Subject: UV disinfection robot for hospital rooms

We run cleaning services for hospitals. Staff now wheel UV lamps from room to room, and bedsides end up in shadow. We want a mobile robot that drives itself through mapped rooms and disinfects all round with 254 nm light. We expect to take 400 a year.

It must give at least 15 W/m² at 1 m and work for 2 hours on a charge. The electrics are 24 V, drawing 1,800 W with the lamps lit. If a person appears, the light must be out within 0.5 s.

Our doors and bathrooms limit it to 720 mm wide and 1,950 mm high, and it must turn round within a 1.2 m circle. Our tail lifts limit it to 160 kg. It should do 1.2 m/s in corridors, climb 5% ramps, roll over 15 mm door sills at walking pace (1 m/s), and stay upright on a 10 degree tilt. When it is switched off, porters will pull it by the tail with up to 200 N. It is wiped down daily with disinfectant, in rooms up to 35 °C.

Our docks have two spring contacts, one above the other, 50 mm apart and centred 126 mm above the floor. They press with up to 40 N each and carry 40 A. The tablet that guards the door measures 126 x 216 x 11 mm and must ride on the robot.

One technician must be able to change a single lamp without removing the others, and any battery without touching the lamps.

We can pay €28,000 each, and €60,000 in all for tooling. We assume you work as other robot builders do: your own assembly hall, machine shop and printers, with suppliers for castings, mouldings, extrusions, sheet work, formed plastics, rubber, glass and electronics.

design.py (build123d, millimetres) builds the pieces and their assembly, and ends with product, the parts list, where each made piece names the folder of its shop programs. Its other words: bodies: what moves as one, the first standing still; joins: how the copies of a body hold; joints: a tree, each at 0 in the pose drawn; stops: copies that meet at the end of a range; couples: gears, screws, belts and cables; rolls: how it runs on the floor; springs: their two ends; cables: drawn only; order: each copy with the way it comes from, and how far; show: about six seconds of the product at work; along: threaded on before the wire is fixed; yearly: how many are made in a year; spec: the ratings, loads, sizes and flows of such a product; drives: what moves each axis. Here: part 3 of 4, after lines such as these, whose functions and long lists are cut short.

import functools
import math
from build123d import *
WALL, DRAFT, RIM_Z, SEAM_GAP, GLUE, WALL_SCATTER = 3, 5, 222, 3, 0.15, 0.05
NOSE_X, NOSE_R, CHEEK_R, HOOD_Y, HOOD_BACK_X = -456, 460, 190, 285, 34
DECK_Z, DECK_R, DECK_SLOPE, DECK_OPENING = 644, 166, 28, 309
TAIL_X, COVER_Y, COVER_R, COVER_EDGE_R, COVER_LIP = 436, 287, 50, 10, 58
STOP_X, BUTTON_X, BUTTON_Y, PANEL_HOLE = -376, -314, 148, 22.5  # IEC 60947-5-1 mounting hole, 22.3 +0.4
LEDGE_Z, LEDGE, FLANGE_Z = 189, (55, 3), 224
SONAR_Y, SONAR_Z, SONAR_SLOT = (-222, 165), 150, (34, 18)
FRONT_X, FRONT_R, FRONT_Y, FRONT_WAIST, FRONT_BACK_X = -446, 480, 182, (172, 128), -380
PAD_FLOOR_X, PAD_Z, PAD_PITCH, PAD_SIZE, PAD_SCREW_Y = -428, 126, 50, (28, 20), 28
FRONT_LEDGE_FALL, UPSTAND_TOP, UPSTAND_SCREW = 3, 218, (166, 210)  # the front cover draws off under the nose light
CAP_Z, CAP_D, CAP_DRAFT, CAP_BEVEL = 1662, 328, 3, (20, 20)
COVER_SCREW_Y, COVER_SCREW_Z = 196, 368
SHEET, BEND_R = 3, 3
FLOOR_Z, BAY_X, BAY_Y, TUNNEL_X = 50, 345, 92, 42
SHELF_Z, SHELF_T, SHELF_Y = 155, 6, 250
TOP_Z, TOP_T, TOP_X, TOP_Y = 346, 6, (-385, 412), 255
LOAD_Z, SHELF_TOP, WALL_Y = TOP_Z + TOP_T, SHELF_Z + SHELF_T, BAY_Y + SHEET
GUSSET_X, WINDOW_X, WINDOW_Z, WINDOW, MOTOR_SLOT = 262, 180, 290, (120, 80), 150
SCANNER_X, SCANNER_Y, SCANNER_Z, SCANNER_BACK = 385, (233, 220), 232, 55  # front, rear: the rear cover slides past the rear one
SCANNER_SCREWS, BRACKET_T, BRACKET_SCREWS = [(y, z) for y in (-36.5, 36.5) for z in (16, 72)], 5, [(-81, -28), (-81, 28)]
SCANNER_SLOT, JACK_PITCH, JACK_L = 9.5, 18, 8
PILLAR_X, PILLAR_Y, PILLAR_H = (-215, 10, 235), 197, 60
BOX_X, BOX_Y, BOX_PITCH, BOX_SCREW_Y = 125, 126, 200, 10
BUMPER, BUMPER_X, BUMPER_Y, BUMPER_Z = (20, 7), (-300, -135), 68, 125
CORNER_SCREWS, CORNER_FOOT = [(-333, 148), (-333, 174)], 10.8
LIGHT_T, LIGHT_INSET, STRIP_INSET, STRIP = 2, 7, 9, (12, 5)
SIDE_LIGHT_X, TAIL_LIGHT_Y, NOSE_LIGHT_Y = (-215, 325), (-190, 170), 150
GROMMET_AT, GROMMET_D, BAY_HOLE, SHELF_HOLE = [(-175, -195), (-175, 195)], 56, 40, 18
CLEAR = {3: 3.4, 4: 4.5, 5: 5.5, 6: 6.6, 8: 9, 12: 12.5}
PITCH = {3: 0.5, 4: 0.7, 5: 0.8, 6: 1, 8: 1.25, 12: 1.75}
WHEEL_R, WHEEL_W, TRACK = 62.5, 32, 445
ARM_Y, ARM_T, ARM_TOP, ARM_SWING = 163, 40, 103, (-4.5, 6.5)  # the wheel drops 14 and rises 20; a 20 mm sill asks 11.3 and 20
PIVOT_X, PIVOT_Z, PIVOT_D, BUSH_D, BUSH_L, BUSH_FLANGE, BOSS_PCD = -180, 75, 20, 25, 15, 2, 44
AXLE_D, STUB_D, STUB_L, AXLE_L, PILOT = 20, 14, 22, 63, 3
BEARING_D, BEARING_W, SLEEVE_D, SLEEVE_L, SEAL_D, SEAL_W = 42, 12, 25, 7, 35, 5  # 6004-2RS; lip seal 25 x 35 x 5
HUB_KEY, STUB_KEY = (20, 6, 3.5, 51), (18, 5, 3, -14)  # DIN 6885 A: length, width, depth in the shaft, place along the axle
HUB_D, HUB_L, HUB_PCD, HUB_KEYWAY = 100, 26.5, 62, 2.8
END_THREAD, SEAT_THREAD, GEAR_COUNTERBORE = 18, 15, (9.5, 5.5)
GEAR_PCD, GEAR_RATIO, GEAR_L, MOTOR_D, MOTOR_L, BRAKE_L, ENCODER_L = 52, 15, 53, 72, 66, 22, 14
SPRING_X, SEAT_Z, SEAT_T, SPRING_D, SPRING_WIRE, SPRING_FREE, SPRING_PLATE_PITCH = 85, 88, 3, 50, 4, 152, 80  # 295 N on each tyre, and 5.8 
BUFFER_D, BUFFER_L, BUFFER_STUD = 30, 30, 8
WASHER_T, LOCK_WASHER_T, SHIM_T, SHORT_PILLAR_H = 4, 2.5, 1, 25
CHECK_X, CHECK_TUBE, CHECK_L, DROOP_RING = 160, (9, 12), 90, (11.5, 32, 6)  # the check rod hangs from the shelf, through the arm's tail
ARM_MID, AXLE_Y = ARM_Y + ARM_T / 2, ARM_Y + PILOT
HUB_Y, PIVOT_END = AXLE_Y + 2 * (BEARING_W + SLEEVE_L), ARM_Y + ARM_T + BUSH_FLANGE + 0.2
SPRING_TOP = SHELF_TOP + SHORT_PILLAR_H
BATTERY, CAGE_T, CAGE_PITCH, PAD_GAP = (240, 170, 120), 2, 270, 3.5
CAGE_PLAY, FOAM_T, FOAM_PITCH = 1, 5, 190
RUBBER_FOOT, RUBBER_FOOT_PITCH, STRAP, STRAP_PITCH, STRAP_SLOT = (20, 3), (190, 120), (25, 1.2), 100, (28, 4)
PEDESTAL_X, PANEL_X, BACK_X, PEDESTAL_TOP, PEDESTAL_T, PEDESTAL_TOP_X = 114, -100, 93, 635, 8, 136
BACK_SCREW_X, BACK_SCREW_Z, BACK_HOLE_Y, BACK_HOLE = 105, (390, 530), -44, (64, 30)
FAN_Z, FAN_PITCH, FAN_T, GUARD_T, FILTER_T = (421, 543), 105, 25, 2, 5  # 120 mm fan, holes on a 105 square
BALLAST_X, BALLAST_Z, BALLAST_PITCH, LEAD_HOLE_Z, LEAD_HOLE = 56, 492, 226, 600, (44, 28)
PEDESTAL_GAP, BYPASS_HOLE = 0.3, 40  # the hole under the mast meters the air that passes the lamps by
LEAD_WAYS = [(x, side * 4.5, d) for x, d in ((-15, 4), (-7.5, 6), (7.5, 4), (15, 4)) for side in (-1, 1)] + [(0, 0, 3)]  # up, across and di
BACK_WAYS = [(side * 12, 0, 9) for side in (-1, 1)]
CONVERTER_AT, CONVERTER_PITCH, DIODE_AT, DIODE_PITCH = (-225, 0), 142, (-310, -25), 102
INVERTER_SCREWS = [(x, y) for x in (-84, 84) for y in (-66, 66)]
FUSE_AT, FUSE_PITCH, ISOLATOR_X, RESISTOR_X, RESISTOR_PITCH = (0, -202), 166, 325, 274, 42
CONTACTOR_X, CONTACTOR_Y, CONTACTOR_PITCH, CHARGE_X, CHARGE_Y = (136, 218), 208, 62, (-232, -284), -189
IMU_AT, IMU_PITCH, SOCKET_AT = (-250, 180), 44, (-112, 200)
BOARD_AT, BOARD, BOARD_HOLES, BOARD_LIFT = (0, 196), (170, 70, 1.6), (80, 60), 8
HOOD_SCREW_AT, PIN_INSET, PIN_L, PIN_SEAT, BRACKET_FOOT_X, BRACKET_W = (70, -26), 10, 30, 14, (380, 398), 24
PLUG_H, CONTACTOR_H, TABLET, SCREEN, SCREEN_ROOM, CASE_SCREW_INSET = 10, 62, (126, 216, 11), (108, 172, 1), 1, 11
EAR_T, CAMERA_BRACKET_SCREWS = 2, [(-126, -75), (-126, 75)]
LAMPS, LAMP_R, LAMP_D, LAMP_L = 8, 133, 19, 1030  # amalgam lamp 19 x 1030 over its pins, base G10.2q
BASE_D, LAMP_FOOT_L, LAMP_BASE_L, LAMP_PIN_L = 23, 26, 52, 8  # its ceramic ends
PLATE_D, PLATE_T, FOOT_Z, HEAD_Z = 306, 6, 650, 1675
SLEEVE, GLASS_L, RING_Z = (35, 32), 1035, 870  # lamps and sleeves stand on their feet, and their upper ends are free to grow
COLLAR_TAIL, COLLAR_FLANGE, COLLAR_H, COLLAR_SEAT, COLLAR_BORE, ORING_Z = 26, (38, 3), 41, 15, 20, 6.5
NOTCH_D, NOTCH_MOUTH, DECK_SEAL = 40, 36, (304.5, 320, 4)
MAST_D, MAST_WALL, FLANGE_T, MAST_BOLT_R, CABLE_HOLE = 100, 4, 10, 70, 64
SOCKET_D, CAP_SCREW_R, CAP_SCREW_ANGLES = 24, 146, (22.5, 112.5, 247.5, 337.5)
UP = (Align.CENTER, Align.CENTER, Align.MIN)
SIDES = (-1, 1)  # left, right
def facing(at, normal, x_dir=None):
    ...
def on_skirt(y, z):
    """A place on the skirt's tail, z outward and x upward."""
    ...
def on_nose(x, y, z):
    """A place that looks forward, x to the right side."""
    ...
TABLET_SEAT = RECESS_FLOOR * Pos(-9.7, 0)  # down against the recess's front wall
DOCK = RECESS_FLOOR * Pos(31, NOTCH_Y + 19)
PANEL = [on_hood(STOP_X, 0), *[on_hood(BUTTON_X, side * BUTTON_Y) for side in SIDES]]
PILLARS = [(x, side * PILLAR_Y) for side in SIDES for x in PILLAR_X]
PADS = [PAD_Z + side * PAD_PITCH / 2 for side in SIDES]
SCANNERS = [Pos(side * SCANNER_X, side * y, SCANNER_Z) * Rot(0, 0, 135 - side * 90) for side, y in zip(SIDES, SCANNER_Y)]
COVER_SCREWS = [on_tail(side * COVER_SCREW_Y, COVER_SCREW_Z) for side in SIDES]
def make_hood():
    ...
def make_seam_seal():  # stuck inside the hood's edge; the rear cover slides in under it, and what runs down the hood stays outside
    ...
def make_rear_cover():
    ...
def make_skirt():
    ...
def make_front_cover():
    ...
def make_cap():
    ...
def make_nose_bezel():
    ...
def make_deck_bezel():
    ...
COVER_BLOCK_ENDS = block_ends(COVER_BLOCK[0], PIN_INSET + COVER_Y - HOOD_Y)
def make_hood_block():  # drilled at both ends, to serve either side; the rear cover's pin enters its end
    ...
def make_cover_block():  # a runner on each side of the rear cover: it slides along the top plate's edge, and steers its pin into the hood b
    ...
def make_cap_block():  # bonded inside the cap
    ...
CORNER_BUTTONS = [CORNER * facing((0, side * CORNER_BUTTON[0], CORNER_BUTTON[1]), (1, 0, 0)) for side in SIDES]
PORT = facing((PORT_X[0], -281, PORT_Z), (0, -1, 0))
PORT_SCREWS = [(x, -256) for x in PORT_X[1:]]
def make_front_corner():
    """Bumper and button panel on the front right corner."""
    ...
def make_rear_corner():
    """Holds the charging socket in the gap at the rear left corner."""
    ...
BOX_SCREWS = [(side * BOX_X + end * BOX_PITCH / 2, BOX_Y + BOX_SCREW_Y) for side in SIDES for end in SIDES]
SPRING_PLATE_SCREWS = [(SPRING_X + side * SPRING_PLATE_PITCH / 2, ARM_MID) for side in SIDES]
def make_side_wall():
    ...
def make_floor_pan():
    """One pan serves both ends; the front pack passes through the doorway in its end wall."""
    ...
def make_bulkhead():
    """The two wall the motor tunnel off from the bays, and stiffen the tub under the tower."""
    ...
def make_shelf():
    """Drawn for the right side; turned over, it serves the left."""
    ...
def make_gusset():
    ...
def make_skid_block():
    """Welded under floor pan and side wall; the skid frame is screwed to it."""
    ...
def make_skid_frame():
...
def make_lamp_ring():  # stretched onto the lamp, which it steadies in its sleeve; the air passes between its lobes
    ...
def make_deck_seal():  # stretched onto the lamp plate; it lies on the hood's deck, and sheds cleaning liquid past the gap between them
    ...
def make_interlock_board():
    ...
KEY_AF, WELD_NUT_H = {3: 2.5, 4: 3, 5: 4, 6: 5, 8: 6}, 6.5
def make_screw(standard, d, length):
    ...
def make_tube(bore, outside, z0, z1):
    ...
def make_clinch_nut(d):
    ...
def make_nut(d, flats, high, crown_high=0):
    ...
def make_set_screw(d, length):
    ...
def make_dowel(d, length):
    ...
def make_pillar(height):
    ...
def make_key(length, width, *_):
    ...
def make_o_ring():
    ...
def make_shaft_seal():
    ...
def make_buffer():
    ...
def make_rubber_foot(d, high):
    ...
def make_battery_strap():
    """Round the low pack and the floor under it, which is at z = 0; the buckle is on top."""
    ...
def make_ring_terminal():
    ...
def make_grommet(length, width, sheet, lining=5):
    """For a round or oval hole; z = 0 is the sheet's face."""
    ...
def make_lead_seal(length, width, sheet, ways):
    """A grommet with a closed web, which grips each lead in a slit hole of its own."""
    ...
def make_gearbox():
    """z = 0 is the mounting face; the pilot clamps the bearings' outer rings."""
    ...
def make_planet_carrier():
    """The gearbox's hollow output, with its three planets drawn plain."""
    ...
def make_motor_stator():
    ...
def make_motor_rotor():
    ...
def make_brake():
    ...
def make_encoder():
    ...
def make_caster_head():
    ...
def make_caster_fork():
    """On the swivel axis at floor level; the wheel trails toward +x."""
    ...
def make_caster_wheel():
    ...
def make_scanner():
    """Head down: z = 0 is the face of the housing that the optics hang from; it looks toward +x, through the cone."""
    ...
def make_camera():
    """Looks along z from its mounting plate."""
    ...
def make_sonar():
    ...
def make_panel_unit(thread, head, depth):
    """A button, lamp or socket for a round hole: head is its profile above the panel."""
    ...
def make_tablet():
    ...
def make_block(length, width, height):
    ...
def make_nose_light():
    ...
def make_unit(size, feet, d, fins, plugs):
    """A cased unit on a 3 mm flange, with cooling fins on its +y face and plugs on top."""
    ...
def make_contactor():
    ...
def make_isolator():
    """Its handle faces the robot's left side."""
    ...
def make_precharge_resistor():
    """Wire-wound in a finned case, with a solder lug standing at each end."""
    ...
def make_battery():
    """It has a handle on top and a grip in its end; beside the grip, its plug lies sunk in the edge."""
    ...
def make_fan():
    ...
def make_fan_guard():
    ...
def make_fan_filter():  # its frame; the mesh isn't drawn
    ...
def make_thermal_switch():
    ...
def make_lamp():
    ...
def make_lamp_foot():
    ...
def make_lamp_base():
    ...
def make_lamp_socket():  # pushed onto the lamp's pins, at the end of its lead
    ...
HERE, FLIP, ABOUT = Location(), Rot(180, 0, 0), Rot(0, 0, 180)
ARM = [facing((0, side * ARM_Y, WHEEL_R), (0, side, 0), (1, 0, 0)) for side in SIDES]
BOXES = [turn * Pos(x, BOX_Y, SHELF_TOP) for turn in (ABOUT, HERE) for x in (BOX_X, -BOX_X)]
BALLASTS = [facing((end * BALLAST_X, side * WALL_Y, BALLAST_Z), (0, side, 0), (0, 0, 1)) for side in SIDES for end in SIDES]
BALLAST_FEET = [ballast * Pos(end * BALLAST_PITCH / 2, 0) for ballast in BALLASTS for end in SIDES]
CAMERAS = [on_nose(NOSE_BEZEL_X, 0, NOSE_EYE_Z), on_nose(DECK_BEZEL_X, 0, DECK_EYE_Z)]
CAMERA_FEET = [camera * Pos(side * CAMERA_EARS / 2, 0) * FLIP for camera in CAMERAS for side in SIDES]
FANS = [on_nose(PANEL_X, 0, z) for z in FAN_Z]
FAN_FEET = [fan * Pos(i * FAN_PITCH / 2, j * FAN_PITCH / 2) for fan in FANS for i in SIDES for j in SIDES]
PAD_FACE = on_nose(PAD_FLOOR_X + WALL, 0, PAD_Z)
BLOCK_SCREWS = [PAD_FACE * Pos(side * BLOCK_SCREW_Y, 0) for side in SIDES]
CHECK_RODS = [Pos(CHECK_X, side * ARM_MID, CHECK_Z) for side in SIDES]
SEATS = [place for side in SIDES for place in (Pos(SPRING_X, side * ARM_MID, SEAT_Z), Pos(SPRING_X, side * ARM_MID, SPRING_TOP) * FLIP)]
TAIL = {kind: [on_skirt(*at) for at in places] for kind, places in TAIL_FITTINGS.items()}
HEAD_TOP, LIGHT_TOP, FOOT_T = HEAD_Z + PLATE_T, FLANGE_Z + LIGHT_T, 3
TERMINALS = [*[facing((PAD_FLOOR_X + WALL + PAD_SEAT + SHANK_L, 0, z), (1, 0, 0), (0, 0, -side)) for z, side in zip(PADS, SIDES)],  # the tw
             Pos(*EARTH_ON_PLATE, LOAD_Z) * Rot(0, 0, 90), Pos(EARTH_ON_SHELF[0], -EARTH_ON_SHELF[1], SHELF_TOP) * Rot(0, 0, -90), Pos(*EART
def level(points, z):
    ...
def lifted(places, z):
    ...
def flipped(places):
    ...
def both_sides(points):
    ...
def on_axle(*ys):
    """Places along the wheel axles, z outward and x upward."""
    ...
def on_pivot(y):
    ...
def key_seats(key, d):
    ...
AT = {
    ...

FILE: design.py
    "Lock washer": lifted(on_axle(HUB_Y + HUB_L) + on_pivot(PIVOT_END) + flipped(CHECK_RODS), WASHER_T),
    "End screw": lifted(on_axle(HUB_Y + HUB_L) + on_pivot(PIVOT_END), WASHER_T + LOCK_WASHER_T),
    "Axle": on_axle(AXLE_Y),
    "Bearing inner ring": on_axle(AXLE_Y, AXLE_Y + BEARING_W + SLEEVE_L),
    "Bearing outer ring": on_axle(AXLE_Y, AXLE_Y + BEARING_W + SLEEVE_L),
    "Axle sleeve": on_axle(AXLE_Y + BEARING_W, HUB_Y - SLEEVE_L),
    "Bearing spacer": on_axle(AXLE_Y + BEARING_W),
    "Shaft seal": on_axle(ARM_Y + ARM_T - SEAL_W),
    "Hub key": key_seats(HUB_KEY, AXLE_D),
    "Stub key": key_seats(STUB_KEY, STUB_D),
    "Wheel hub": on_axle(HUB_Y),
    "Tyre": on_axle(TRACK / 2),
    "Gearbox": on_axle(ARM_Y),
    "Planet carrier": on_axle(ARM_Y),
    "Motor stator": on_axle(ARM_Y - GEAR_L),
    "Motor rotor": on_axle(ARM_Y - GEAR_L),
    "Brake": on_axle(ARM_Y - GEAR_L - MOTOR_L),
    "Encoder": on_axle(ARM_Y - GEAR_L - MOTOR_L - BRAKE_L),
    "Gearbox screw": [arm * Pos(x, y, ARM_T - GEAR_COUNTERBORE[1]) for arm in ARM for x, y in GEAR_SCREWS],
    "Spring seat": SEATS,
    "Seat screw": lifted(SEATS, SEAT_H),
    "Spring": lifted(SEATS[::2], SEAT_T),
    "Short pillar": level(both_sides(SPRING_PLATE_SCREWS), SHELF_TOP) + INVERTER_FEET,
    "Spring plate": level(both_sides([(SPRING_X, ARM_MID)]), SPRING_TOP),
    "Spring plate screw": level(both_sides(SPRING_PLATE_SCREWS), SPRING_TOP + SHELF_T),
    # Electrics of the base
    "Computer": BOXES[0:1],
    "Router": BOXES[1:2],
    "Motor controller": BOXES[2:3],
    "Safety controller": BOXES[3:4],
    "Box screw": level(both_sides(BOX_SCREWS), SHELF_TOP + FOOT_T),
    "Inertial sensor": [IMU],
    "Sensor screw": lifted(IMU_FEET + RESISTOR_FEET, FOOT_T),
    "Battery": BATTERIES,
    "Battery cage": CAGES,
    "Battery pad": [battery * Pos(end * FOAM_PITCH / 2, 0, BATTERY[2] + PAD_GAP) for battery in CAGES for end in SIDES] + [on_nose(-BAY_X, side * BUMPER_Y, BUMPER_Z) for side in SIDES],
    "Cage screw": lifted(CAGE_FEET, CAGE_T + 1),
    "Contactor": CONTACTORS,
    "Isolator": [ISOLATOR],
    "Converter": [CONVERTER],
    "Charge diode": [DIODE],
    "Precharge resistor": RESISTORS,
    "Contactor screw": lifted(CONTACTOR_FEET, FOOT_T),
    # Nose, skirt and light band
    "Pad block": [PAD_FACE],
    "Charging pad": flipped(on_nose(PAD_FLOOR_X + WALL + PAD_SEAT, 0, z) for z in PADS),
    "Ring terminal": TERMINALS,
    "Serrated washer": lifted(TERMINALS, LUG_T),
    "Terminal screw": lifted(TERMINALS, LUG_T + 1),
    "Block screw": lifted(BLOCK_SCREWS, -BLOCK_COUNTERBORE[1]),
    "Front cover": [HERE],
    "Front cover screw": [on_nose(PAD_FLOOR_X - WALL_SCATTER, side * PAD_SCREW_Y, z) for z in PADS for side in SIDES],
    "Upstand screw": [on_nose(FRONT_BACK_X - WALL_SCATTER, side * UPSTAND_SCREW[0], UPSTAND_SCREW[1]) for side in SIDES],

    "Front corner": [HERE],
    "Washer": level(CORNER_SCREWS, SHELF_TOP + CORNER_FOOT) + HOOD_SCREWS + lifted(CAGE_FEET, CAGE_T),
    "Corner screw": level(CORNER_SCREWS, SHELF_TOP + CORNER_FOOT + 1),
    "Reset button": CORNER_BUTTONS[:1],
    "Power button": CORNER_BUTTONS[1:],
    "Pillar": level(PILLARS, SHELF_TOP),
    "Skirt": [HERE],
    "Sonar": [on_skirt(y, SONAR_Z) for y in SONAR_Y],
    "Key switch": TAIL["switch"],
    "Charge lamp": TAIL["lamp"],
    "Sounder": TAIL["sounder"],
    "Panel nut M8": flipped(lifted(TAIL["lamp"], -WALL)),
    "Panel nut M16": flipped(lifted(TAIL["switch"] + TAIL["sounder"], -WALL) + lifted([*CORNER_BUTTONS, PORT], -4)) + lifted(PRESENCE, HEAD_TOP),
    "Light shelf": [Pos(0, 0, FLANGE_Z)],
    "Shelf grommet": level(light_shelf_holes(), LIGHT_TOP),
    "Side light": [Pos(sum(SIDE_LIGHT_X) / 2, side * (HOOD_Y - STRIP_INSET - STRIP[0] / 2), FLANGE_Z) for side in SIDES],
    "Tail light": [Pos(TAIL_X - STRIP_INSET - STRIP[0] / 2, sum(TAIL_LIGHT_Y) / 2, FLANGE_Z)],
    "Nose light": [Pos(0, 0, FLANGE_Z)],
    "Rear corner": [HERE],
    "Charging socket": [PORT],
    "Port screw": level(PORT_SCREWS, LIGHT_TOP),
    "Pillar screw": level(PILLARS, LIGHT_TOP),
    # Upper frame
    "Top plate": [Pos(0, 0, LOAD_Z)],
    "Top plate screw": level(TOP_SCREWS, LOAD_Z),
    "Grommet": level(GROMMET_AT, LOAD_Z) + [Pos(0, 0, HEAD_TOP)],
    "Camera socket": HOOD_SOCKETS[:1],
    "Hood socket": HOOD_SOCKETS[1:],
    "Scanner bracket": SCANNERS,
    "Scanner": SCANNERS,
    "Scanner screw": [scanner * facing((-SCANNER_BACK - BRACKET_T, y, z), (-1, 0, 0)) for scanner in SCANNERS for y, z in SCANNER_SCREWS],
    "Hanger screw": flipped(lifted(HANGERS, -BRACKET_T)),
    "Jack screw": flipped(scanner * Pos(x, y, TOP_Z - SCANNER_Z - JACK_L) for scanner in SCANNERS for x, y in JACK_SCREWS),
    "Board post": BOARD_POSTS,
    "Interlock board": [Pos(*BOARD_AT, LOAD_Z + BOARD_LIFT)],
    "Board screw": lifted(BOARD_POSTS, TOP_T + BOARD_LIFT + BOARD[2]),
    "Inverter": [Pos(0, 0, LOAD_Z + SHORT_PILLAR_H)],
    "Fuse block": [Pos(*FUSE_AT, LOAD_Z)],
    "Cover bracket": [Pos(0, side * COVER_SCREW_Y) for side in SIDES],
    "Bracket nut": flipped(lifted(COVER_SCREWS, -WALL - SHEET)),
    "Foot screw": lifted(lifted(INVERTER_FEET, SHORT_PILLAR_H) + FUSE_FEET + BRACKET_FEET + SUPPLY_FEET, FOOT_T),
    "Pedestal side": [Pos(0, 0, LOAD_Z) * turn for turn in (ABOUT, HERE)],
    "Pedestal panel": [facing((PANEL_X, 0, LOAD_Z + PEDESTAL_GAP), (1, 0, 0), (0, 1, 0))],
    "Pedestal back": [HERE],
    "Back nut": flipped(lifted(BACK_SCREWS, -SHEET - CAGE_T)),
    "Back screw": BACK_SCREWS,
    "Back grommet": [facing((BACK_X + CAGE_T, BACK_HOLE_Y, LEAD_HOLE_Z), (1, 0, 0), (0, 1, 0))],
    "Deck grommet": [Pos(0, 0, PEDESTAL_TOP)],
    "Pedestal top": [Pos(0, 0, PEDESTAL_TOP)],
    "Pedestal bolt": level(PEDESTAL_BOLTS, LOAD_Z + SHEET),
    "Lead grommet": [facing((0, side * WALL_Y, LEAD_HOLE_Z), (0, side, 0), (0, 0, 1)) for side in SIDES],
    "Ballast nut": flipped(lifted(BALLAST_FEET, -SHEET)),
    "Ballast": BALLASTS,
    "Ballast screw": lifted(BALLAST_FEET, FOOT_T),
    "Fan": FANS,
    "Fan guard": lifted(FANS, FAN_T),
    "Fan filter": lifted(FANS, FAN_T + GUARD_T),
    "Fan nut": flipped(lifted(FAN_FEET, -SHEET)),
    "Fan screw": lifted(FAN_FEET, FAN_T + GUARD_T),
    "Camera bracket": [HERE],
    "Camera bracket screw": flipped(level(CAMERA_BRACKET_SCREWS, PEDESTAL_TOP - PEDESTAL_T - CAGE_T)),
    # Upper shells
    "Rear cover": [HERE],
    "Cover block": PIN_BLOCKS,
    "Cover pin": [block * end * Pos(0, 0, -PIN_SEAT) for block, end in zip(PIN_BLOCKS, COVER_BLOCK_ENDS[::-1])],
    "Cover screw": COVER_SCREWS,
    "Hood": [HERE],
    "Seam seal": [HERE],
    "Hood block": HOOD_BLOCKS,
    "Hood screw": lifted(HOOD_SCREWS, 1),
    "Nose bezel": [HERE],
    "Deck bezel": [HERE],
    "Camera": CAMERAS,
    "Camera insert": CAMERA_FEET,
    "Nose camera screw": lifted(CAMERA_FEET[:2], EAR_T),
    "Deck camera screw": lifted(CAMERA_FEET[2:], EAR_T + CAGE_T),
    "Stop disc": lifted(PANEL[:1], WALL_SCATTER),
    "Stop button": lifted(PANEL[:1], WALL_SCATTER + 1),
    "Start button": PANEL[1:],
    "Panel nut M22": flipped(lifted(PANEL, -WALL - WALL_SCATTER) + lifted(HOOD_SOCKETS, -TOP_T)),
    "Tablet plug": [DOCK],
    "Panel nut M12": flipped(lifted([DOCK], -WALL)),
    "Tablet": [TABLET_SEAT],
    "Tablet screen": lifted([TABLET_SEAT], TABLET[2]),
    # Tower
    "Lamp plate": [Pos(0, 0, FOOT_Z)],
    "Mast flange": [Pos(0, 0, z) for z in MIRROR_SCREW_Z],
    "Mast": [Pos(0, 0, FOOT_Z + FLANGE_T)],
    "Mast bolt": level(MAST_BOLTS, FOOT_Z + FLANGE_T),
    "Reflector": [HERE, ABOUT],
    "Reflector screw": [Pos(0, 0, z) * place for place in MIRROR_SCREWS for z in MIRROR_SCREW_Z],
    "Deck seal": [Pos(0, 0, DECK_Z)],
    "Collar": lifted(LAMP_PLACES, FOOT_Z),
    "O-ring": lifted(LAMP_PLACES, FOOT_Z + ORING_Z),
    "Lamp foot": lifted(LAMP_PLACES, LAMP_Z),
    "Lamp": lifted(LAMP_PLACES, LAMP_Z + LAMP_FOOT_L),
    "Lamp base": lifted(LAMP_PLACES, SHOULDER_Z),
    "Lamp ring": lifted(LAMP_PLACES, RING_Z) + lifted(LAMP_PLACES, SHOULDER_Z - LAMP_BASE_L - LAMP_RING[2]),
    "Quartz sleeve": lifted(LAMP_PLACES, FOOT_Z + COLLAR_FLANGE[1]),
    "Head plate": [Pos(0, 0, HEAD_Z)],
    "Head screw": level(HEAD_SCREWS, HEAD_TOP),
    "Presence sensor": flipped(lifted(PRESENCE, HEAD_Z)),
    "Thermal switch": lifted([THERMAL], HEAD_TOP),
    "Sleeve grommet": lifted(LAMP_PLACES, HEAD_TOP),
    "Lamp socket": lifted(LAMP_PLACES, SHOULDER_Z),
    "Cap": [HERE],
    "Cap block": [Rot(0, 0, angle) * Pos(0, 0, HEAD_TOP) for angle in CAP_SCREW_ANGLES],
    "Insert": flipped(level(CAP_SCREWS, HEAD_TOP)) + level(PORT_SCREWS, FLANGE_Z),
    "Cap screw": flipped(level(CAP_SCREWS, HEAD_Z)),
}

SCREWS = {  # those of drives and suspension go in with threadlocker
    "Boss screw": ("ISO4762", 5, 12), "End screw": ("ISO4762", 8, 20), "Gearbox screw": ("ISO4762", 5, 45), "Seat screw": ("ISO4762", 6, 20), "Spring plate screw": ("ISO4762", 5, 16),
    "Box screw": ("ISO4762", 5, 10), "Sensor screw": ("ISO4762", 4, 8), "Cage screw": ("ISO7380", 5, 8), "Contactor screw": ("ISO4762", 5, 10), "Terminal screw": ("ISO4762", 5, 10),
    "Block screw": ("ISO4762", 4, 16), "Front cover screw": ("ISO7380", 3, 12), "Upstand screw": ("ISO7380", 4, 10), "Corner screw": ("ISO4762", 5, 20), "Port screw": ("ISO7380", 4, 10),
    "Pillar screw": ("ISO7380", 5, 12), "Top plate screw": ("ISO10642", 6, 16), "Scanner screw": ("ISO4762", 5, 12), "Hanger screw": ("ISO4762", 5, 10), "Board screw": ("ISO4762", 3, 8),
    "Foot screw": ("ISO4762", 5, 10), "Pedestal bolt": ("ISO4762", 6, 20), "Ballast screw": ("ISO4762", 4, 10), "Fan screw": ("ISO4762", 4, 35), "Cover screw": ("ISO7380", 5, 12),
    "Hood screw": ("ISO4762", 5, 30), "Nose camera screw": ("ISO4762", 3, 8), "Deck camera screw": ("ISO4762", 3, 10), "Mast bolt": ("ISO4762", 6, 35), "Reflector screw": ("ISO7380", 3, 8), "Head screw": ("ISO4762", 6, 16),
    "Check screw": ("ISO4762", 8, 110), "Cap screw": ("ISO7380", 4, 12), "Back screw": ("ISO4762", 4, 8), "Camera bracket screw": ("ISO4762", 4, 8), "Door screw": ("ISO4762", 5, 10),
    "Skid screw": ("ISO4762", 8, 16),
}
CLINCH_NUTS = {"Rail nut": 6, "Boss nut": 5, "Bracket nut": 5, "Block nut": 4, "Ballast nut": 4, "Fan nut": 4, "Back nut": 4}
BOX_PLAN, BOX_FEET = (176, 56), [(end * BOX_PITCH / 2, BOX_SCREW_Y) for end in SIDES]
UNITS = {  # case, feet, screw, fins, plugs along and across
    "Computer": ((*BOX_PLAN, 100), BOX_FEET, 5, 16, (10, 1)),
    "Router": ((*BOX_PLAN, 90), BOX_FEET, 5, 0, (3, 1)),
    "Motor controller": ((*BOX_PLAN, 95), BOX_FEET, 5, 12, (8, 1)),
    "Safety controller": ((*BOX_PLAN, 100), BOX_FEET, 5, 0, (8, 2)),
    "Inertial sensor": ((30, 30, 14), [(end * IMU_PITCH / 2, 0) for end in SIDES], 4, 0, (1, 1)),
    "Inverter": ((150, 160, 185), INVERTER_SCREWS, 5, 12, (2, 5)),
    "Fuse block": ((144, 60, 42), [(end * FUSE_PITCH / 2, 0) for end in SIDES], 5, 0, (6, 2)),
    "Isolator": ((48, 46, 64), [(end * CONTACTOR_PITCH / 2, 0) for end in SIDES], 5, 0, (4, 2)),
    "Converter": ((120, 70, 40), [(end * CONVERTER_PITCH / 2, 0) for end in SIDES], 5, 10, (4, 1)),
    "Charge diode": ((80, 56, 36), [(end * DIODE_PITCH / 2, 0) for end in SIDES], 5, 7, (3, 1)),
    "Ballast": ((200, 80, 52), [(end * BALLAST_PITCH / 2, 0) for end in SIDES], 4, 12, (5, 1)),
}
MUSHROOM = [(14, 0), (14, 9, 1), (9, 9), (9, 15), (16, 17), (16, 27, 5), (0, 29)]
MATED_PLUG = [(14, 0), (14, 3), (12, 3), (12, 6), (13, 6), (13, 18), (10, 20), (10, 30), (0, 30)]


def button_head(d, high):
    return [(d / 2, 0), (d / 2, high - 1, 0.8), (d / 2 - 2.5, high - 1), (d / 2 - 2.5, high, 0.5), (0, high)]


def socket_head(d, high):
    return [(d / 2, 0), (d / 2, high, 1), (d / 2 - 3, high), (d / 2 - 3, 1), (0, 1)]


PANEL_UNITS = {  # thread, head, depth behind the panel's face
    "Reset button": (16, button_head(20, 4), 28), "Power button": (16, button_head(20, 4), 28), "Key switch": (16, socket_head(20, 4), 28),
    "Charge lamp": (8, [(5, 0), (5, 3, 2), (0, 3.5)], 18), "Sounder": (16, socket_head(20, 3), 24), "Charging socket": (16, socket_head(20, 3), 26),
    "Stop button": (22, MUSHROOM, 44), "Start button": (22, button_head(28, 6), 36), "Tablet plug": (12, [(8, 0), (8, 9, 2), (0, 9)], 16),
    "Hood socket": (22, MATED_PLUG, 26), "Camera socket": (22, MATED_PLUG, 26), "Presence sensor": (16, [(10, 0), (10, 6), (7, HEAD_Z - CAP_Z, 2), (0, HEAD_Z - CAP_Z)], 24),
}
PANEL_NUTS = {"Panel nut M8": (8, 11, 2.5), "Panel nut M12": (12, 15, 2.5), "Panel nut M16": (16, 19, 3), "Panel nut M22": (22, 26, 4)}


def make_stop_button():
    """Its head is fluted, to be twisted free."""
    radius, z = MUSHROOM[4]
    with BuildPart() as button:
        add(make_panel_unit(*PANEL_UNITS["Stop button"]))
        with Locations((0, 0, z - 2)):
            with PolarLocations(radius + 1, 12):
                Cylinder(2.2, 15, align=UP, mode=Mode.SUBTRACT)
    return button.part


def make_inverter():
    """Its slotted front feet slide under two screws that stay in, a quarter turn slack and threadlocked."""
    with BuildPart() as inverter:
        add(make_unit(*UNITS["Inverter"]))
        with Locations(*INVERTER_SCREWS[:2]):
            Box(10, CLEAR[5], FOOT_T, align=(Align.MAX, Align.CENTER, Align.MIN), mode=Mode.SUBTRACT)
    return inverter.part


def placed(piece, name):
    return [place * piece for place in AT[name]]


def screws(name):
    return placed(make_screw(*SCREWS[name]), name)


def clinch_nuts(name):
    return placed(make_clinch_nut(CLINCH_NUTS[name]), name)


def units(name):
    return placed(make_unit(*UNITS[name]), name)


def panel_units(name):
    return placed(make_panel_unit(*PANEL_UNITS[name]), name)


def panel_nuts(name):
    return placed(make_nut(*PANEL_NUTS[name]), name)


if __name__ == "__main__":
    assembly = Compound(children=[
        *placed(make_side_wall(), "Side wall"),  # Side wall
        *placed(make_floor_pan(), "Floor pan"),  # Floor pan
        *placed(make_bulkhead(), "Bulkhead"),  # Bulkhead
        *placed(make_shelf(), "Shelf"),  # Shelf
        *placed(make_gusset(), "Gusset"),  # Gusset
        *placed(make_pack_tray(), "Pack tray"),  # Pack tray
        *placed(make_pack_bar(), "Pack bar"),  # Pack bar
        *placed(make_rubber_foot(*BUMPER), "Pack bumper"),  # Pack bumper
        *placed(make_door_post(), "Door post"),  # Door post
        *screws("Door screw"),  # Door screw
        *placed(make_skid_block(), "Skid block"),  # Skid block
        *placed(make_skid_frame(), "Skid frame"),  # Skid frame
        *screws("Skid screw"),  # Skid screw
        *placed(make_nose_bracket(), "Nose bracket"),  # Nose bracket
        *placed(make_nose_bar(), "Nose bar"),  # Nose bar
        *clinch_nuts("Rail nut"),  # Rail nut
        *clinch_nuts("Boss nut"),  # Boss nut
        *placed(make_nut(8, 14, WELD_NUT_H), "Weld nut"),  # Weld nut
        *clinch_nuts("Block nut"),  # Block nut
        *placed(make_grommet(BAY_HOLE, BAY_HOLE, SHEET), "Bay grommet"),  # Bay grommet
        *placed(make_grommet(*WINDOW, SHEET), "Edge trim"),  # Edge trim
        *placed(make_rubber_foot(*RUBBER_FOOT), "Rubber foot"),  # Rubber foot
        *placed(make_battery_strap(), "Battery strap"),  # Battery strap
        *placed(make_caster_head(), "Caster head"),  # Caster head
        *placed(make_caster_fork(), "Caster fork"),  # Caster fork
        *placed(make_caster_wheel(), "Caster wheel"),  # Caster wheel
        *placed(make_tube(13, 24, 0, 2.5), "Caster washer"),  # Caster washer
        *placed(make_nut(12, 18, 10.8, 3.6), "Caster nut"),  # Caster nut
        *placed(flat_ring(*DROOP_RING), "Droop buffer"),  # Droop buffer
        *placed(make_check_tube(), "Check tube"),  # Check tube
        *screws("Check screw"),  # Check screw
        *placed(make_buffer(), "Bump buffer"),  # Bump buffer
        *placed(make_pivot_boss(), "Pivot boss"),  # Pivot boss
        *screws("Boss screw"),  # Boss screw
        *placed(make_pivot_shaft(), "Pivot shaft"),  # Pivot shaft
        *placed(make_tube(PIVOT_D + 0.1, 28, 0, SHIM_T), "Shim"),  # Shim
        *placed(make_left_arm(), "Left arm"),  # Left arm
        *placed(make_right_arm(), "Right arm"),  # Right arm
        *placed(make_pivot_bush(), "Pivot bush"),  # Pivot bush
        *placed(make_end_washer(), "End washer"),  # End washer
        *placed(make_tube(8.7, 13.5, 0, LOCK_WASHER_T), "Lock washer"),  # Lock washer
        *screws("End screw"),  # End screw
        *placed(make_axle(), "Axle"),  # Axle
        *placed(make_tube(AXLE_D, 27, 0, BEARING_W), "Bearing inner ring"),  # Bearing inner ring
        *placed(make_tube(27.6, BEARING_D, 0, BEARING_W), "Bearing outer ring"),  # Bearing outer ring
        *placed(make_axle_sleeve(), "Axle sleeve"),  # Axle sleeve
        *placed(make_bearing_spacer(), "Bearing spacer"),  # Bearing spacer
        *placed(make_shaft_seal(), "Shaft seal"),  # Shaft seal
        *placed(make_key(*HUB_KEY), "Hub key"),  # Hub key
        *placed(make_key(*STUB_KEY), "Stub key"),  # Stub key
        *placed(make_wheel_hub(), "Wheel hub"),  # Wheel hub
        *placed(make_tyre(), "Tyre"),  # Tyre
        *placed(make_gearbox(), "Gearbox"),  # Gearbox
        *placed(make_planet_carrier(), "Planet carrier"),  # Planet carrier
        *placed(make_motor_stator(), "Motor stator"),  # Motor stator
        *placed(make_motor_rotor(), "Motor rotor"),  # Motor rotor
        *placed(make_brake(), "Brake"),  # Brake
        *placed(make_encoder(), "Encoder"),  # Encoder
        *screws("Gearbox screw"),  # Gearbox screw
        *placed(make_spring_seat(), "Spring seat"),  # Spring seat
        *screws("Seat screw"),  # Seat screw
        *placed(make_spring(), "Spring"),  # Spring
        *placed(make_pillar(SHORT_PILLAR_H), "Short pillar"),  # Short pillar
        *placed(make_spring_plate(), "Spring plate"),  # Spring plate
        *screws("Spring plate screw"),  # Spring plate screw
        *units("Computer"),  # Computer
        *units("Router"),  # Router
        *units("Motor controller"),  # Motor controller
        *units("Safety controller"),  # Safety controller
        *screws("Box screw"),  # Box screw
        *units("Inertial sensor"),  # Inertial sensor
        *screws("Sensor screw"),  # Sensor screw
        *placed(make_battery(), "Battery"),  # Battery
        *placed(make_battery_cage(), "Battery cage"),  # Battery cage
        *placed(make_battery_pad(), "Battery pad"),  # Battery pad
        *screws("Cage screw"),  # Cage screw
        *placed(make_contactor(), "Contactor"),  # Contactor
        *placed(make_isolator(), "Isolator"),  # Isolator
        *units("Converter"),  # Converter
        *units("Charge diode"),  # Charge diode
        *placed(make_precharge_resistor(), "Precharge resistor"),  # Precharge resistor
        *screws("Contactor screw"),  # Contactor screw
        *placed(make_pad_block(), "Pad block"),  # Pad block
        *placed(make_charging_pad(), "Charging pad"),  # Charging pad
        *placed(make_ring_terminal(), "Ring terminal"),  # Ring terminal
        *placed(make_tube(5.3, 10, 0, 1), "Serrated washer"),  # Serrated washer
        *screws("Terminal screw"),  # Terminal screw
        *screws("Block screw"),  # Block screw
        *placed(make_front_cover(), "Front cover"),  # Front cover
        *screws("Front cover screw"),  # Front cover screw
        *screws("Upstand screw"),  # Upstand screw
        *placed(make_front_corner(), "Front corner"),  # Front corner
        *placed(make_tube(5.3, 10, 0, 1), "Washer"),  # Washer
        *screws("Corner screw"),  # Corner screw
        *panel_units("Reset button"),  # Reset button
        *panel_units("Power button"),  # Power button
        *placed(make_pillar(PILLAR_H), "Pillar"),  # Pillar
        *placed(make_skirt(), "Skirt"),  # Skirt
        *placed(make_sonar(), "Sonar"),  # Sonar
        *panel_units("Key switch"),  # Key switch
        *panel_units("Charge lamp"),  # Charge lamp
        *panel_units("Sounder"),  # Sounder
        *panel_nuts("Panel nut M8"),  # Panel nut M8
        *panel_nuts("Panel nut M16"),  # Panel nut M16
        *placed(make_light_shelf(), "Light shelf"),  # Light shelf
        *placed(make_grommet(SHELF_HOLE, SHELF_HOLE, LIGHT_T), "Shelf grommet"),  # Shelf grommet
        *placed(make_block(SIDE_LIGHT_X[1] - SIDE_LIGHT_X[0], *STRIP), "Side light"),  # Side light
        *placed(make_block(STRIP[0], TAIL_LIGHT_Y[1] - TAIL_LIGHT_Y[0], STRIP[1]), "Tail light"),  # Tail light
        *placed(make_nose_light(), "Nose light"),  # Nose light
        *placed(make_rear_corner(), "Rear corner"),  # Rear corner
        *panel_units("Charging socket"),  # Charging socket
        *screws("Port screw"),  # Port screw
        *screws("Pillar screw"),  # Pillar screw
        *placed(make_top_plate(), "Top plate"),  # Top plate
        *screws("Top plate screw"),  # Top plate screw
        *placed(make_grommet(GROMMET_D, GROMMET_D, TOP_T), "Grommet"),  # Grommet
        *panel_units("Camera socket"),  # Camera socket
        *panel_units("Hood socket"),  # Hood socket
        *placed(make_scanner_bracket(), "Scanner bracket"),  # Scanner bracket
        *placed(make_scanner(), "Scanner"),  # Scanner
        *screws("Scanner screw"),  # Scanner screw
        *screws("Hanger screw"),  # Hanger screw
        *placed(make_set_screw(4, JACK_L), "Jack screw"),  # Jack screw
        *placed(make_tube(3, POST_HOLE, 0, TOP_T + BOARD_LIFT), "Board post"),  # Board post
        *placed(make_interlock_board(), "Interlock board"),  # Interlock board
        *screws("Board screw"),  # Board screw
        *placed(make_inverter(), "Inverter"),  # Inverter
        *units("Fuse block"),  # Fuse block
        *placed(make_cover_bracket(), "Cover bracket"),  # Cover bracket
        *clinch_nuts("Bracket nut"),  # Bracket nut
        *screws("Foot screw"),  # Foot screw
        *placed(make_pedestal_side(), "Pedestal side"),  # Pedestal side
        *placed(make_pedestal_panel(), "Pedestal panel"),  # Pedestal panel
        *placed(make_pedestal_back(), "Pedestal back"),  # Pedestal back
        *clinch_nuts("Back nut"),  # Back nut
        *screws("Back screw"),  # Back screw
        *placed(make_lead_seal(*BACK_HOLE, CAGE_T, BACK_WAYS), "Back grommet"),  # Back grommet
        *placed(make_grommet(BYPASS_HOLE, BYPASS_HOLE, PEDESTAL_T), "Deck grommet"),  # Deck grommet
        *placed(make_pedestal_top(), "Pedestal top"),  # Pedestal top
        *screws("Pedestal bolt"),  # Pedestal bolt
        *placed(make_lead_seal(*LEAD_HOLE, SHEET, LEAD_WAYS), "Lead grommet"),  # Lead grommet
        *clinch_nuts("Ballast nut"),  # Ballast nut
        *units("Ballast"),  # Ballast
        *screws("Ballast screw"),  # Ballast screw
        *placed(make_fan(), "Fan"),  # Fan
        *placed(make_fan_guard(), "Fan guard"),  # Fan guard
        *placed(make_fan_filter(), "Fan filter"),  # Fan filter
        *clinch_nuts("Fan nut"),  # Fan nut
        *screws("Fan screw"),  # Fan screw
        *placed(make_camera_bracket(), "Camera bracket"),  # Camera bracket
        *screws("Camera bracket screw"),  # Camera bracket screw
        *placed(make_rear_cover(), "Rear cover"),  # Rear cover
        *placed(make_cover_block(), "Cover block"),  # Cover block
        *placed(make_dowel(6, PIN_L), "Cover pin"),  # Cover pin
        *screws("Cover screw"),  # Cover screw
        *placed(make_hood(), "Hood"),  # Hood
        *placed(make_seam_seal(), "Seam seal"),  # Seam seal
        *placed(make_hood_block(), "Hood block"),  # Hood block
        *screws("Hood screw"),  # Hood screw
        *placed(make_nose_bezel(), "Nose bezel"),  # Nose bezel
        *placed(make_deck_bezel(), "Deck bezel"),  # Deck bezel
        *placed(make_camera(), "Camera"),  # Camera
        *placed(make_tube(3, 4, -6, 0), "Camera insert"),  # Camera insert
        *screws("Nose camera screw"),  # Nose camera screw
        *screws("Deck camera screw"),  # Deck camera screw
        *placed(make_tube(PANEL_HOLE, 48, 0, 1), "Stop disc"),  # Stop disc
        *placed(make_stop_button(), "Stop button"),  # Stop button
        *panel_units("Start button"),  # Start button
        *panel_nuts("Panel nut M22"),  # Panel nut M22
        *panel_units("Tablet plug"),  # Tablet plug
        *panel_nuts("Panel nut M12"),  # Panel nut M12
        *placed(make_tablet(), "Tablet"),  # Tablet
        *placed(make_block(*SCREEN), "Tablet screen"),  # Tablet screen
        *placed(make_lamp_plate(), "Lamp plate"),  # Lamp plate
        *placed(make_deck_seal(), "Deck seal"),  # Deck seal
        *placed(make_mast_flange(), "Mast flange"),  # Mast flange
        *placed(make_mast(), "Mast"),  # Mast
        *screws("Mast bolt"),  # Mast bolt
        *placed(make_reflector(), "Reflector"),  # Reflector
        *screws("Reflector screw"),  # Reflector screw
        *placed(make_collar(), "Collar"),  # Collar
        *placed(make_o_ring(), "O-ring"),  # O-ring
        *placed(make_lamp(), "Lamp"),  # Lamp
        *placed(make_lamp_foot(), "Lamp foot"),  # Lamp foot
        *placed(make_lamp_base(), "Lamp base"),  # Lamp base
        *placed(make_lamp_ring(), "Lamp ring"),  # Lamp ring
        *placed(make_tube(SLEEVE[1], SLEEVE[0], 0, GLASS_L), "Quartz sleeve"),  # Quartz sleeve
        *placed(make_head_plate(), "Head plate"),  # Head plate
        *screws("Head screw"),  # Head screw
        *panel_units("Presence sensor"),  # Presence sensor
        *placed(make_thermal_switch(), "Thermal switch"),  # Thermal switch
        *placed(make_grommet(NOTCH_D, NOTCH_D, PLATE_T, 5.6), "Sleeve grommet"),  # Sleeve grommet
        *placed(make_lamp_socket(), "Lamp socket"),  # Lamp socket
        *placed(make_cap(), "Cap"),  # Cap
        *placed(make_cap_block(), "Cap block"),  # Cap block
        *placed(make_tube(4, 5, -8, 0), "Insert"),  # Insert
        *screws("Cap screw"),  # Cap screw
    ])


# ======== The product

FROM = {"above": [0, 0, 1], "below": [0, 0, -1], "ahead": [-1, 0, 0], "behind": [1, 0, 0], "left": [0, -1, 0], "right": [0, 1, 0]}
HANDS = ("left", "right")
CORNER_NAMES = ("front left", "rear left", "front right", "rear right")


def copies(name, *numbers):
    return [f"{name}-{n}" for n in numbers or range(1, len(AT[name]) + 1)]


def of_side(hand, *names):
    """The left or the right half of each piece's copies."""
    return [copy for name in names for half in [len(AT[name]) // 2] for copy in copies(name)[half * HANDS.index(hand):][:half]]


def place_of(copy):
    name, number = copy.rsplit("-", 1)
    return AT[name][int(number) - 1]


def point(place):
    return [round(v, 3) for v in place.position]


def normal(place, sign=1):
    return [round(sign * v, 6) + 0.0 for v in Plane(place).z_dir]


def joined(name, bases, how):
    return [[copy, base, how] for copy, base in zip(copies(name), bases)]


def put(names, way, travel):
    return [{"put": [names] if isinstance(names, str) else names, "from": FROM[way] if isinstance(way, str) else way, "travel": travel}]

def fit(names, travel=30, sign=1):
    """Each copy comes along its own axis; those that come the same way share a step."""
    ways = {}
    for copy in names:
        ways.setdefault(tuple(normal(place_of(copy), sign)), []).append(copy)
    return [step for way, group in ways.items() for step in put(group, list(way), travel)]


def screw_in(name, *numbers):
    return fit(copies(name, *numbers), SCREWS[name][2] + 4)


def from_outside(name):
    """Screws round the tower come in from the side, and then go along their axes."""
    return [{"put": [copy], "path": [[(SCREWS[name][2] + 16) * v for v in normal(place)], [round(3 * v) for v in point(place)[:2]] + [0]]} for copy, place in zip(copies(name), AT[name])]


def group(name, first, *steps):
    return [{"group": name, "steps": [{"put": [first] if isinstance(first, str) else first}, *(step for run in steps for step in run)]}]


def made(material, finish, *names, **words):
    return {name: {"folder": name.lower().replace(" ", "_"), "material": material, "finish": finish, **words} for name in names}


def bought(what, finish, material, grams, threads=None):
    return {"bought": what, "finish": finish, "material": material, "grams": grams, **({"threads": threads} if threads else {})}


def thread(male, d, start, end, pitch=None):
    return {"male": male, "d": d, "pitch": pitch or PITCH[d], "from": list(start), "to": list(end)}


def panel_unit(name, what, finish, grams):
    return {name: bought(what, finish, "PA6", grams, [thread(True, PANEL_UNITS[name][0], (0, 0, 0), (0, 0, -13), 1)])}


STEEL, ALUMINIUM, AL_SHEET = "mild steel S235", "aluminium 6061-T6", "aluminium 5052-H32"
GEAR_MOTOR = "brushless planetary gear motor 24 V 330 W, 15:1 gearbox, with spring-applied brake 0.5 N m 7 W and two-channel safety encoder"
CASTER = "swivel castor 125 x 32, stem M12, 100 kg"
LAMP, TABLET_UNIT = "UV-C amalgam lamp 180 W, 19 x 1030, ceramic ends 23, G10.2q", "tablet 8 inch in its case, with Wi-Fi and its own protected battery"
BLACK, WHITE = "black plastic", "white plastic"

PIECES = {
    **made("ASA", WHITE, "Hood", "Skirt", "Front cover", "Cap", "Nose bezel", "Deck bezel", "Hood block", "Cover block", "Cap block"),
    **made("ASA", "#c4c6ca plastic", "Rear cover"),
    **made("ASA", BLACK, "Front corner", "Rear corner"),
    **made(STEEL, "black paint", "Side wall", "Floor pan", "Bulkhead", "Shelf", "Gusset", "Pack tray", "Pack bar", "Door post", "Skid block", "Nose bracket", "Nose bar", "Pedestal side", "Pedestal panel", "Pedestal top"),
    **made(STEEL, "zinc steel", "Spring plate", "Cover bracket", "End washer", "Bearing spacer", "Check tube"),
    **made("steel C45", "steel", "Axle", "Axle sleeve", "Pivot shaft"),
    **made(ALUMINIUM, "aluminium", "Left arm", "Right arm", "Pivot boss", "Spring seat", "Wheel hub", "Top plate", "Mast", "Mast flange", "Head plate"),
    **made(ALUMINIUM, "white paint", "Lamp plate"),
    **made(ALUMINIUM, "black paint", "Skid frame"),
    **made(AL_SHEET, "aluminium", "Battery cage", "Pedestal back", "Camera bracket"),
    **made(AL_SHEET, "black paint", "Light shelf", "Scanner bracket"),
    **made("aluminium 1050-H14", "polished aluminium", "Reflector"),
    **made("phosphor bronze", "bronze", "Pivot bush"),
    **made("copper", "nickel", "Charging pad"),
    **made("acetal (POM)", BLACK, "Pad block"),
    **made("PTFE", WHITE, "Collar"),
    **made("silicone", "white rubber", "Lamp ring", "Deck seal"),
    **made("rubber NBR", "#2f6fb5 rubber", "Tyre"),
    **made("spring steel", "steel", "Spring"),
    **made("foam", "black foam", "Battery pad"),
    **made("FR4", "green plastic", "Interlock board"),
    **{name: {"bought": f"{standard} M{d}x{length}"} for name, (standard, d, length) in SCREWS.items()},
    **{name: {"bought": f"CLINCH M{d}"} for name, d in CLINCH_NUTS.items()},
    **{name: {"bought": size} for name, size in {"Bearing inner ring": "BEARING 6004", "Bearing outer ring": "BEARING 6004", "Caster washer": "ISO7089 M12", "Caster nut": "ISO7040 M12", "Board post": "STANDOFF M3x14",
                                                 "Cover pin": f"ISO2338 6x{PIN_L}", "Camera insert": "INSERT M3x6", "Insert": "INSERT M4x8", "Washer": "ISO7089 M5", "Rubber foot": "FOOT 20x3",
                                                 "Pack bumper": "FOOT 20x7", "Jack screw": f"ISO4026 M4x{JACK_L}"}.items()},
    "O-ring": {"bought": "ORING 27x2.5", "material": "silicone", "finish": "white rubber"},
    "Shim": bought("shim ring DIN 988 20 x 28 x 1", "steel", "steel", 2.3),  # picked from 0.5 to 1.5 to set the arm's end play
    "Lock washer": bought("wedge-lock washer pair M8", "zinc steel", "steel", 1.5),
    "Serrated washer": bought("serrated lock washer DIN 6798 A 5.3", "zinc steel", "steel", 0.4),
    "Caster head": bought(CASTER, "zinc steel", "steel", 330, [thread(True, 12, (0, 0, 0), (0, 0, 24))]),
    "Caster fork": bought(CASTER, "zinc steel", "steel", 480),
    "Caster wheel": bought(CASTER, "#6f7780 plastic", "PA6", 340),
    "Bump buffer": bought(f"rubber buffer {BUFFER_D} x {BUFFER_L}, 70 Shore A, stud M{BUFFER_STUD}", "black rubber", "rubber", 38, [thread(True, BUFFER_STUD, (0, 0, 0), (0, 0, SHELF_T))]),
    "Droop buffer": bought("rubber buffer ring 32 x 6 for a 12 mm rod", "black rubber", "rubber", 5),
    "Weld nut": bought("hexagon weld nut DIN 929 M8", "black paint", "steel", 5, [thread(False, 8, (0, 0, 0), (0, 0, WELD_NUT_H))]),
    "Shaft seal": bought("radial shaft seal 25 x 35 x 5 NBR", "black rubber", "rubber NBR", 5),
    "Hub key": bought("parallel key DIN 6885 A 6 x 6 x 20", "steel", "steel", 5),
    "Stub key": bought("parallel key DIN 6885 A 5 x 5 x 18", "steel", "steel", 3),
    "Gearbox": bought(GEAR_MOTOR, "steel", "steel", 750, [thread(False, 5, (x, y, 0), (x, y, -13)) for x, y in GEAR_SCREWS]),
    "Planet carrier": bought(GEAR_MOTOR, "steel", "steel", 290),
    "Motor stator": bought(GEAR_MOTOR, "black paint", "steel", 1350),
    "Motor rotor": bought(GEAR_MOTOR, "steel", "steel", 480),
    "Brake": bought(GEAR_MOTOR, "zinc steel", "steel", 320),
    "Encoder": bought(GEAR_MOTOR, BLACK, "PA6", 40),
    "Computer": bought("fanless computer 24 V 40 W", "black paint", "aluminium", 1300),
    "Router": bought("Wi-Fi router and Ethernet switch 24 V 6 W", "grey paint", "aluminium", 450),
    "Motor controller": bought("two-channel brushless motor controller 24 V 2 x 50 A with encoder inputs, CAN and a separate logic supply", "aluminium", "aluminium", 1000),
    "Safety controller": bought("safety controller 24 V 5 W: pulsed two-channel inputs, two encoder inputs, four coil outputs with feedback, two relay contacts with read-back inputs", "yellow plastic", "PC", 550),
    "Inertial sensor": bought("inertial sensor 5 V, USB", BLACK, "ABS", 25),
    "Battery": bought("lithium NMC battery pack 24 V 40 Ah (7 cells, 29.4 V full) with protection board, thermistor and 40 A fuse", BLACK, "ABS", 7500),
    "Battery strap": bought("lashing strap 25 x 800 with cam buckle", "black fabric", "fabric", 45),
    "Contactor": bought("DC contactor 100 A with mirror contact, wide-range coil 18 to 36 V with economiser (0.3 A at most) and varistor", BLACK, "PA6", 380),
    "Precharge resistor": bought("wire-wound resistor 10 ohm 25 W in an aluminium case", "#c9a445 aluminium", "aluminium", 16),
    "Isolator": bought("two-pole battery isolator switch 32 V 2 x 200 A, lockable, with two auxiliary contacts", "#d8261c plastic", "PA6", 320),
    "Converter": bought("buck-boost DC/DC converter 16 to 36 V in, 24 V 1% 10 A out, 2 mA idle", "aluminium", "aluminium", 480),
    "Charge diode": bought("twin ideal-diode module 60 V, inputs fused 50 A and 25 A, one output", "black paint", "aluminium", 240),
    "Inverter": bought("sine inverter 24 V to 230 V 2000 W, floating output with 10 A breaker, insulation monitor, thermal cut-out and RS-485 for remote start and status", "aluminium", "aluminium", 5200),
    "Fuse block": bought("fused busbar 24 V with return bar, six ways: feed, 100 A, 60 A, 50 A, 15 A and a spare", BLACK, "PA6", 620),
    "Ballast": bought("electronic twin ballast 230 V for 2 x 180 W amalgam lamps, with preheat and lamp monitoring over RS-485", "aluminium", "aluminium", 1150),
    "Fan": bought("high-pressure fan 120 x 25, 24 V 11 W, 63 L/s, 360 Pa, with tacho output", BLACK, "PBT", 240),
    "Fan filter": bought("washable dust filter 120 mm, in a frame of flexible magnet strip", BLACK, "magnet", 25),
    "Fan guard": bought("wire finger guard 120 mm", "chrome", "steel", 55),
    "Scanner": bought("safety laser scanner 270 degrees, 24 V 8 W", BLACK, "aluminium", 1200, [thread(False, 5, (-SCANNER_BACK, y, z), (9 - SCANNER_BACK, y, z)) for y, z in SCANNER_SCREWS]),
    "Camera": bought("depth camera 5 V 2 W, USB", BLACK, "aluminium", 75),
    "Sonar": bought("ultrasonic sensor 24 V", BLACK, "ABS", 20),
    "Side light": bought("addressable RGB LED strip 24 V 5 W in its diffuser, 540 long", "#9dff7a plastic", "PC", 50),
    "Tail light": bought("addressable RGB LED strip 24 V 4 W in its diffuser, 360 long", "#9dff7a plastic", "PC", 35),
    "Nose light": bought("side-bending addressable RGB LED strip 24 V 3 W in its diffuser, 305 long", "#9dff7a plastic", "PC", 30),
    **panel_unit("Reset button", "push button M16, yellow, 24 V", "yellow plastic", 14),
    **panel_unit("Power button", "push button M16, blue, 24 V", "#2459c8 plastic", 14),
    **panel_unit("Key switch", "key switch M16, 24 V 2 A, two NO and one NC contact, brake release", "nickel", 20),
    **panel_unit("Charge lamp", "LED indicator M8, amber, 12 to 30 V", "#e0a020 plastic", 4),
    **panel_unit("Sounder", "sounder M16, 24 V", BLACK, 10),
    **panel_unit("Charging socket", "charging socket M16, two poles, 24 V 25 A, with sense contact", BLACK, 22),
    **panel_unit("Stop button", "emergency stop button 22 mm, two NC contacts, 24 V", "#d8261c plastic", 60),
    **panel_unit("Start button", "lit push button 22 mm, 24 V", "#30383a plastic", 32),
    **panel_unit("Tablet plug", "magnetic charging plug M12 with converter, 24 V in, 5 V 2 A out", BLACK, 8),
    **panel_unit("Presence sensor", "passive infrared presence sensor M16, 24 V, 160 degrees x 8 m, silicon lens, to 85 C, contact opens on alarm or fault", "aluminium", 18),
    **panel_unit("Hood socket", "keyed bulkhead connector M22, 14 poles, with its plug", BLACK, 30),
    **panel_unit("Camera socket", "USB bulkhead connector M22, with its plug", BLACK, 22),
    "Thermal switch": bought("bimetal thermal switch 70 C, NC, 24 V, stud M4", "nickel", "brass", 6, [thread(True, 4, (0, 0, 0), (0, 0, -PLATE_T))]),
    "Seam seal": bought("self-adhesive closed-cell EPDM sponge strip 10 x 6, 1100 long", "black foam", "foam", 12),
    "Stop disc": bought("emergency stop legend disc 48 mm", "yellow plastic", "PC", 2),
    **{name: bought(f"panel nut M{d} x 1", "nickel", "brass", grams, [thread(False, d, (0, 0, 0), (0, 0, high), 1)]) for (name, (d, _, high)), grams in zip(PANEL_NUTS.items(), (1, 1.5, 2.5, 6))},
    **{name: bought(f"hexagon pillar M5 x {high}, male and female", "zinc steel", "steel", grams, [thread(True, 5, (0, 0, 0), (0, 0, -SHELF_T)), thread(False, 5, (0, 0, high), (0, 0, high - 12))])
       for name, high, grams in (("Pillar", PILLAR_H, 24), ("Short pillar", SHORT_PILLAR_H, 10))},
    **{name: bought(what, "black rubber", "rubber EPDM", grams) for name, what, grams in (
        ("Grommet", "cable grommet 56 x 6", 7), ("Deck grommet", "cable grommet 40 x 8", 6), ("Bay grommet", "cable grommet 40 x 3", 3), ("Shelf grommet", "cable grommet 18 x 2", 1),
        ("Lead grommet", "oval multi-hole sealing grommet 44 x 28 x 3, slit, for nine leads", 5), ("Back grommet", "oval multi-hole sealing grommet 64 x 30 x 2, slit, for two leads", 6), ("Edge trim", "grommet strip for 3 mm sheet, 330 long", 9))},
    "Ring terminal": bought("ring terminal M5, bent 90 degrees, for 6 to 10 mm2", "nickel", "copper", 3),
    "Tablet": bought(TABLET_UNIT, WHITE, "PC", 355),
    "Tablet screen": bought(TABLET_UNIT, "#16181c plastic", "glass", 45),
    "Lamp": bought(LAMP, "clear", "glass", 140),
    "Lamp foot": bought(LAMP, WHITE, "ceramic", 12),
    "Lamp base": bought(LAMP, WHITE, "ceramic", 24),
    "Quartz sleeve": bought(f"quartz glass tube 35 x 1.5, {GLASS_L} long", "clear", "glass", 359),
    "Sleeve grommet": bought("silicone grommet 40 x 6 for a 35 mm tube", "white rubber", "silicone", 4),
    "Lamp socket": bought("ceramic push-on lamp socket G10.2q, 600 V 4 A", WHITE, "ceramic", 14),
}

BODIES, JOINTS, STOPS, COUPLES, DRIVES, SPRINGS = {"frame": ["Side wall-1"]}, [], [], [], [], []
JOINS = [
    *[[wall, pan, "weld"] for wall in copies("Side wall") for pan in copies("Floor pan") + copies("Bulkhead")],
    *[[f"Bulkhead-{n}", f"Floor pan-{n}", "weld"] for n in (1, 2)],
    *[[f"Shelf-{n}", f"Side wall-{n}", "weld"] for n in (1, 2)],
    *[[gusset, base, "weld"] for hand in HANDS for gusset in of_side(hand, "Gusset") for base in of_side(hand, "Shelf", "Side wall")],
    *[[piece, wall, "weld"] for piece in ("Pack tray-1", *copies("Pack bar")) for wall in copies("Side wall")], ["Pack tray-1", "Floor pan-1", "weld"],
    *joined("Door post", copies("Side wall"), "weld"), *joined("Door post", copies("Shelf"), "weld"), ["Nose bar-1", "Nose bracket-1", "weld"],
    *joined("Skid block", copies("Side wall", 1, 1, 2, 2), "weld"), *joined("Skid block", copies("Floor pan") * 2, "weld"),
    *[[side, other, "weld"] for side in copies("Pedestal side") for other in ("Pedestal panel-1", "Pedestal top-1")],
    *[["Mast-1", flange, "weld"] for flange in copies("Mast flange")],
    *[[nut, "Side wall-1" if place_of(nut).position.Y < 0 else "Side wall-2", "press"] for nut in copies("Rail nut") + copies("Boss nut")],
    *joined("Weld nut", copies("Shelf"), "weld"), *joined("Bracket nut", copies("Cover bracket"), "press"), *joined("Ballast nut", copies("Pedestal side", 1, 1, 1, 1, 2, 2, 2, 2), "press"),
    *[[nut, f"{sheet}-1", "press"] for name, sheet in (("Block nut", "Nose bracket"), ("Fan nut", "Pedestal panel"), ("Back nut", "Pedestal back"), ("Board post", "Top plate")) for nut in copies(name)],
    *joined("Grommet", [*copies("Top plate", 1, 1), "Head plate-1"], "snap"), *joined("Bay grommet", copies("Side wall"), "snap"),
    *joined("Edge trim", copies("Floor pan") + copies("Side wall", 1, 1, 2, 2), "snap"), *joined("Lead grommet", copies("Pedestal side"), "snap"), *joined("Shelf grommet", copies("Light shelf") * 5, "snap"),
    ["Back grommet-1", "Pedestal back-1", "snap"], ["Deck grommet-1", "Pedestal top-1", "snap"],
    *joined("Battery pad", copies("Battery cage", 1, 1, 2, 2) + copies("Nose bracket", 1, 1), "glue"), *joined("Rubber foot", copies("Floor pan", 2, 2, 2, 2), "glue"),
    *joined("Pack bumper", copies("Side wall", 1, 1, 2, 2) + copies("Pack tray", 1, 1) + copies("Pack bar", 1, 1, 2, 2), "glue"), ["Seam seal-1", "Hood-1", "glue"],
    *[[strap, held, "tie"] for strap in copies("Battery strap") for held in ("Battery-1", "Floor pan-2")],
    *joined("Droop buffer", copies("Check tube"), "press"), *joined("Fan filter", copies("Fan guard"), "magnet"),
    *[[sonar, "Skirt-1", "glue"] for sonar in copies("Sonar")],
    *[[light, "Light shelf-1", "glue"] for light in [*copies("Side light"), "Tail light-1", "Nose light-1"]],
    *joined("Hood block", copies("Hood", 1, 1), "glue"), *joined("Cover block", copies("Rear cover") * 2, "glue"), *joined("Cover pin", copies("Cover block"), "glue"),
    ["Nose bezel-1", "Hood-1", "glue"], ["Tablet-1", "Hood-1", "rests"], *joined("Cap block", copies("Cap") * 4, "glue"),
    *joined("Camera insert", copies("Nose bezel", 1, 1) + copies("Deck bezel", 1, 1), "press"),  # melted in with a hot tip
    *joined("Insert", copies("Cap block") + copies("Rear corner", 1, 1), "press"),  # melted in with a hot tip
    ["Deck seal-1", "Lamp plate-1", "press"], *joined("Collar", copies("Lamp plate") * LAMPS, "press"), *joined("Sleeve grommet", copies("Head plate") * LAMPS, "snap"),
    *joined("O-ring", copies("Quartz sleeve"), "press"), *joined("Quartz sleeve", copies("Sleeve grommet"), "press"),
    *joined("Lamp ring", copies("Lamp") * 2, "press"), *joined("Lamp foot", copies("Collar"), "rests"), *joined("Lamp socket", copies("Lamp base"), "press"),
]
ORDER = [
    *(step for n, hand in enumerate(HANDS, 1) for step in group(f"{hand} wall", f"Side wall-{n}", fit(of_side(hand, "Rail nut", "Boss nut"), 10))),
    *(step for n, hand in enumerate(HANDS, 1) for step in group(f"{hand} shelf", f"Shelf-{n}", fit([f"Weld nut-{n}"], 10))),
    {"put": ["Floor pan-1"]},
    *put("@left wall", "left", 40), *put("Floor pan-2", "behind", 320), *put(copies("Bulkhead"), "above", 200), *put(["Pack tray-1", *copies("Pack bar")], "right", 200),
    *put("@right wall", "right", 40), *put("@left shelf", "left", 40), *put("@right shelf", "right", 40),
    *put(of_side("left", "Gusset"), "left", 150), *put(of_side("right", "Gusset"), "right", 150), *put(copies("Door post"), "ahead", 30), *put(copies("Skid block"), "below", 30),
    *fit(copies("Bay grommet") + copies("Edge trim"), 15), *fit(copies("Pack bumper"), 15, -1),
    *({"put": boxes, "path": [[0, 0, 10], [0, side * 160, 0]]} for side, boxes in zip(SIDES, (["Computer-1", "Router-1"], ["Motor controller-1", "Safety controller-1"]))), *screw_in("Box screw"),
    *put(copies("Bump buffer"), "below", 20), *put(copies("Rubber foot"), "above", 10), *put(copies("Short pillar", 1, 2, 3, 4), "above", 15),
    *fit(copies("Pivot boss"), 20), *put("Pivot shaft-1", "left", 420), *screw_in("Boss screw"), *fit(copies("Shim"), 50),  # the shaft lines the bosses up before they are tightened
]
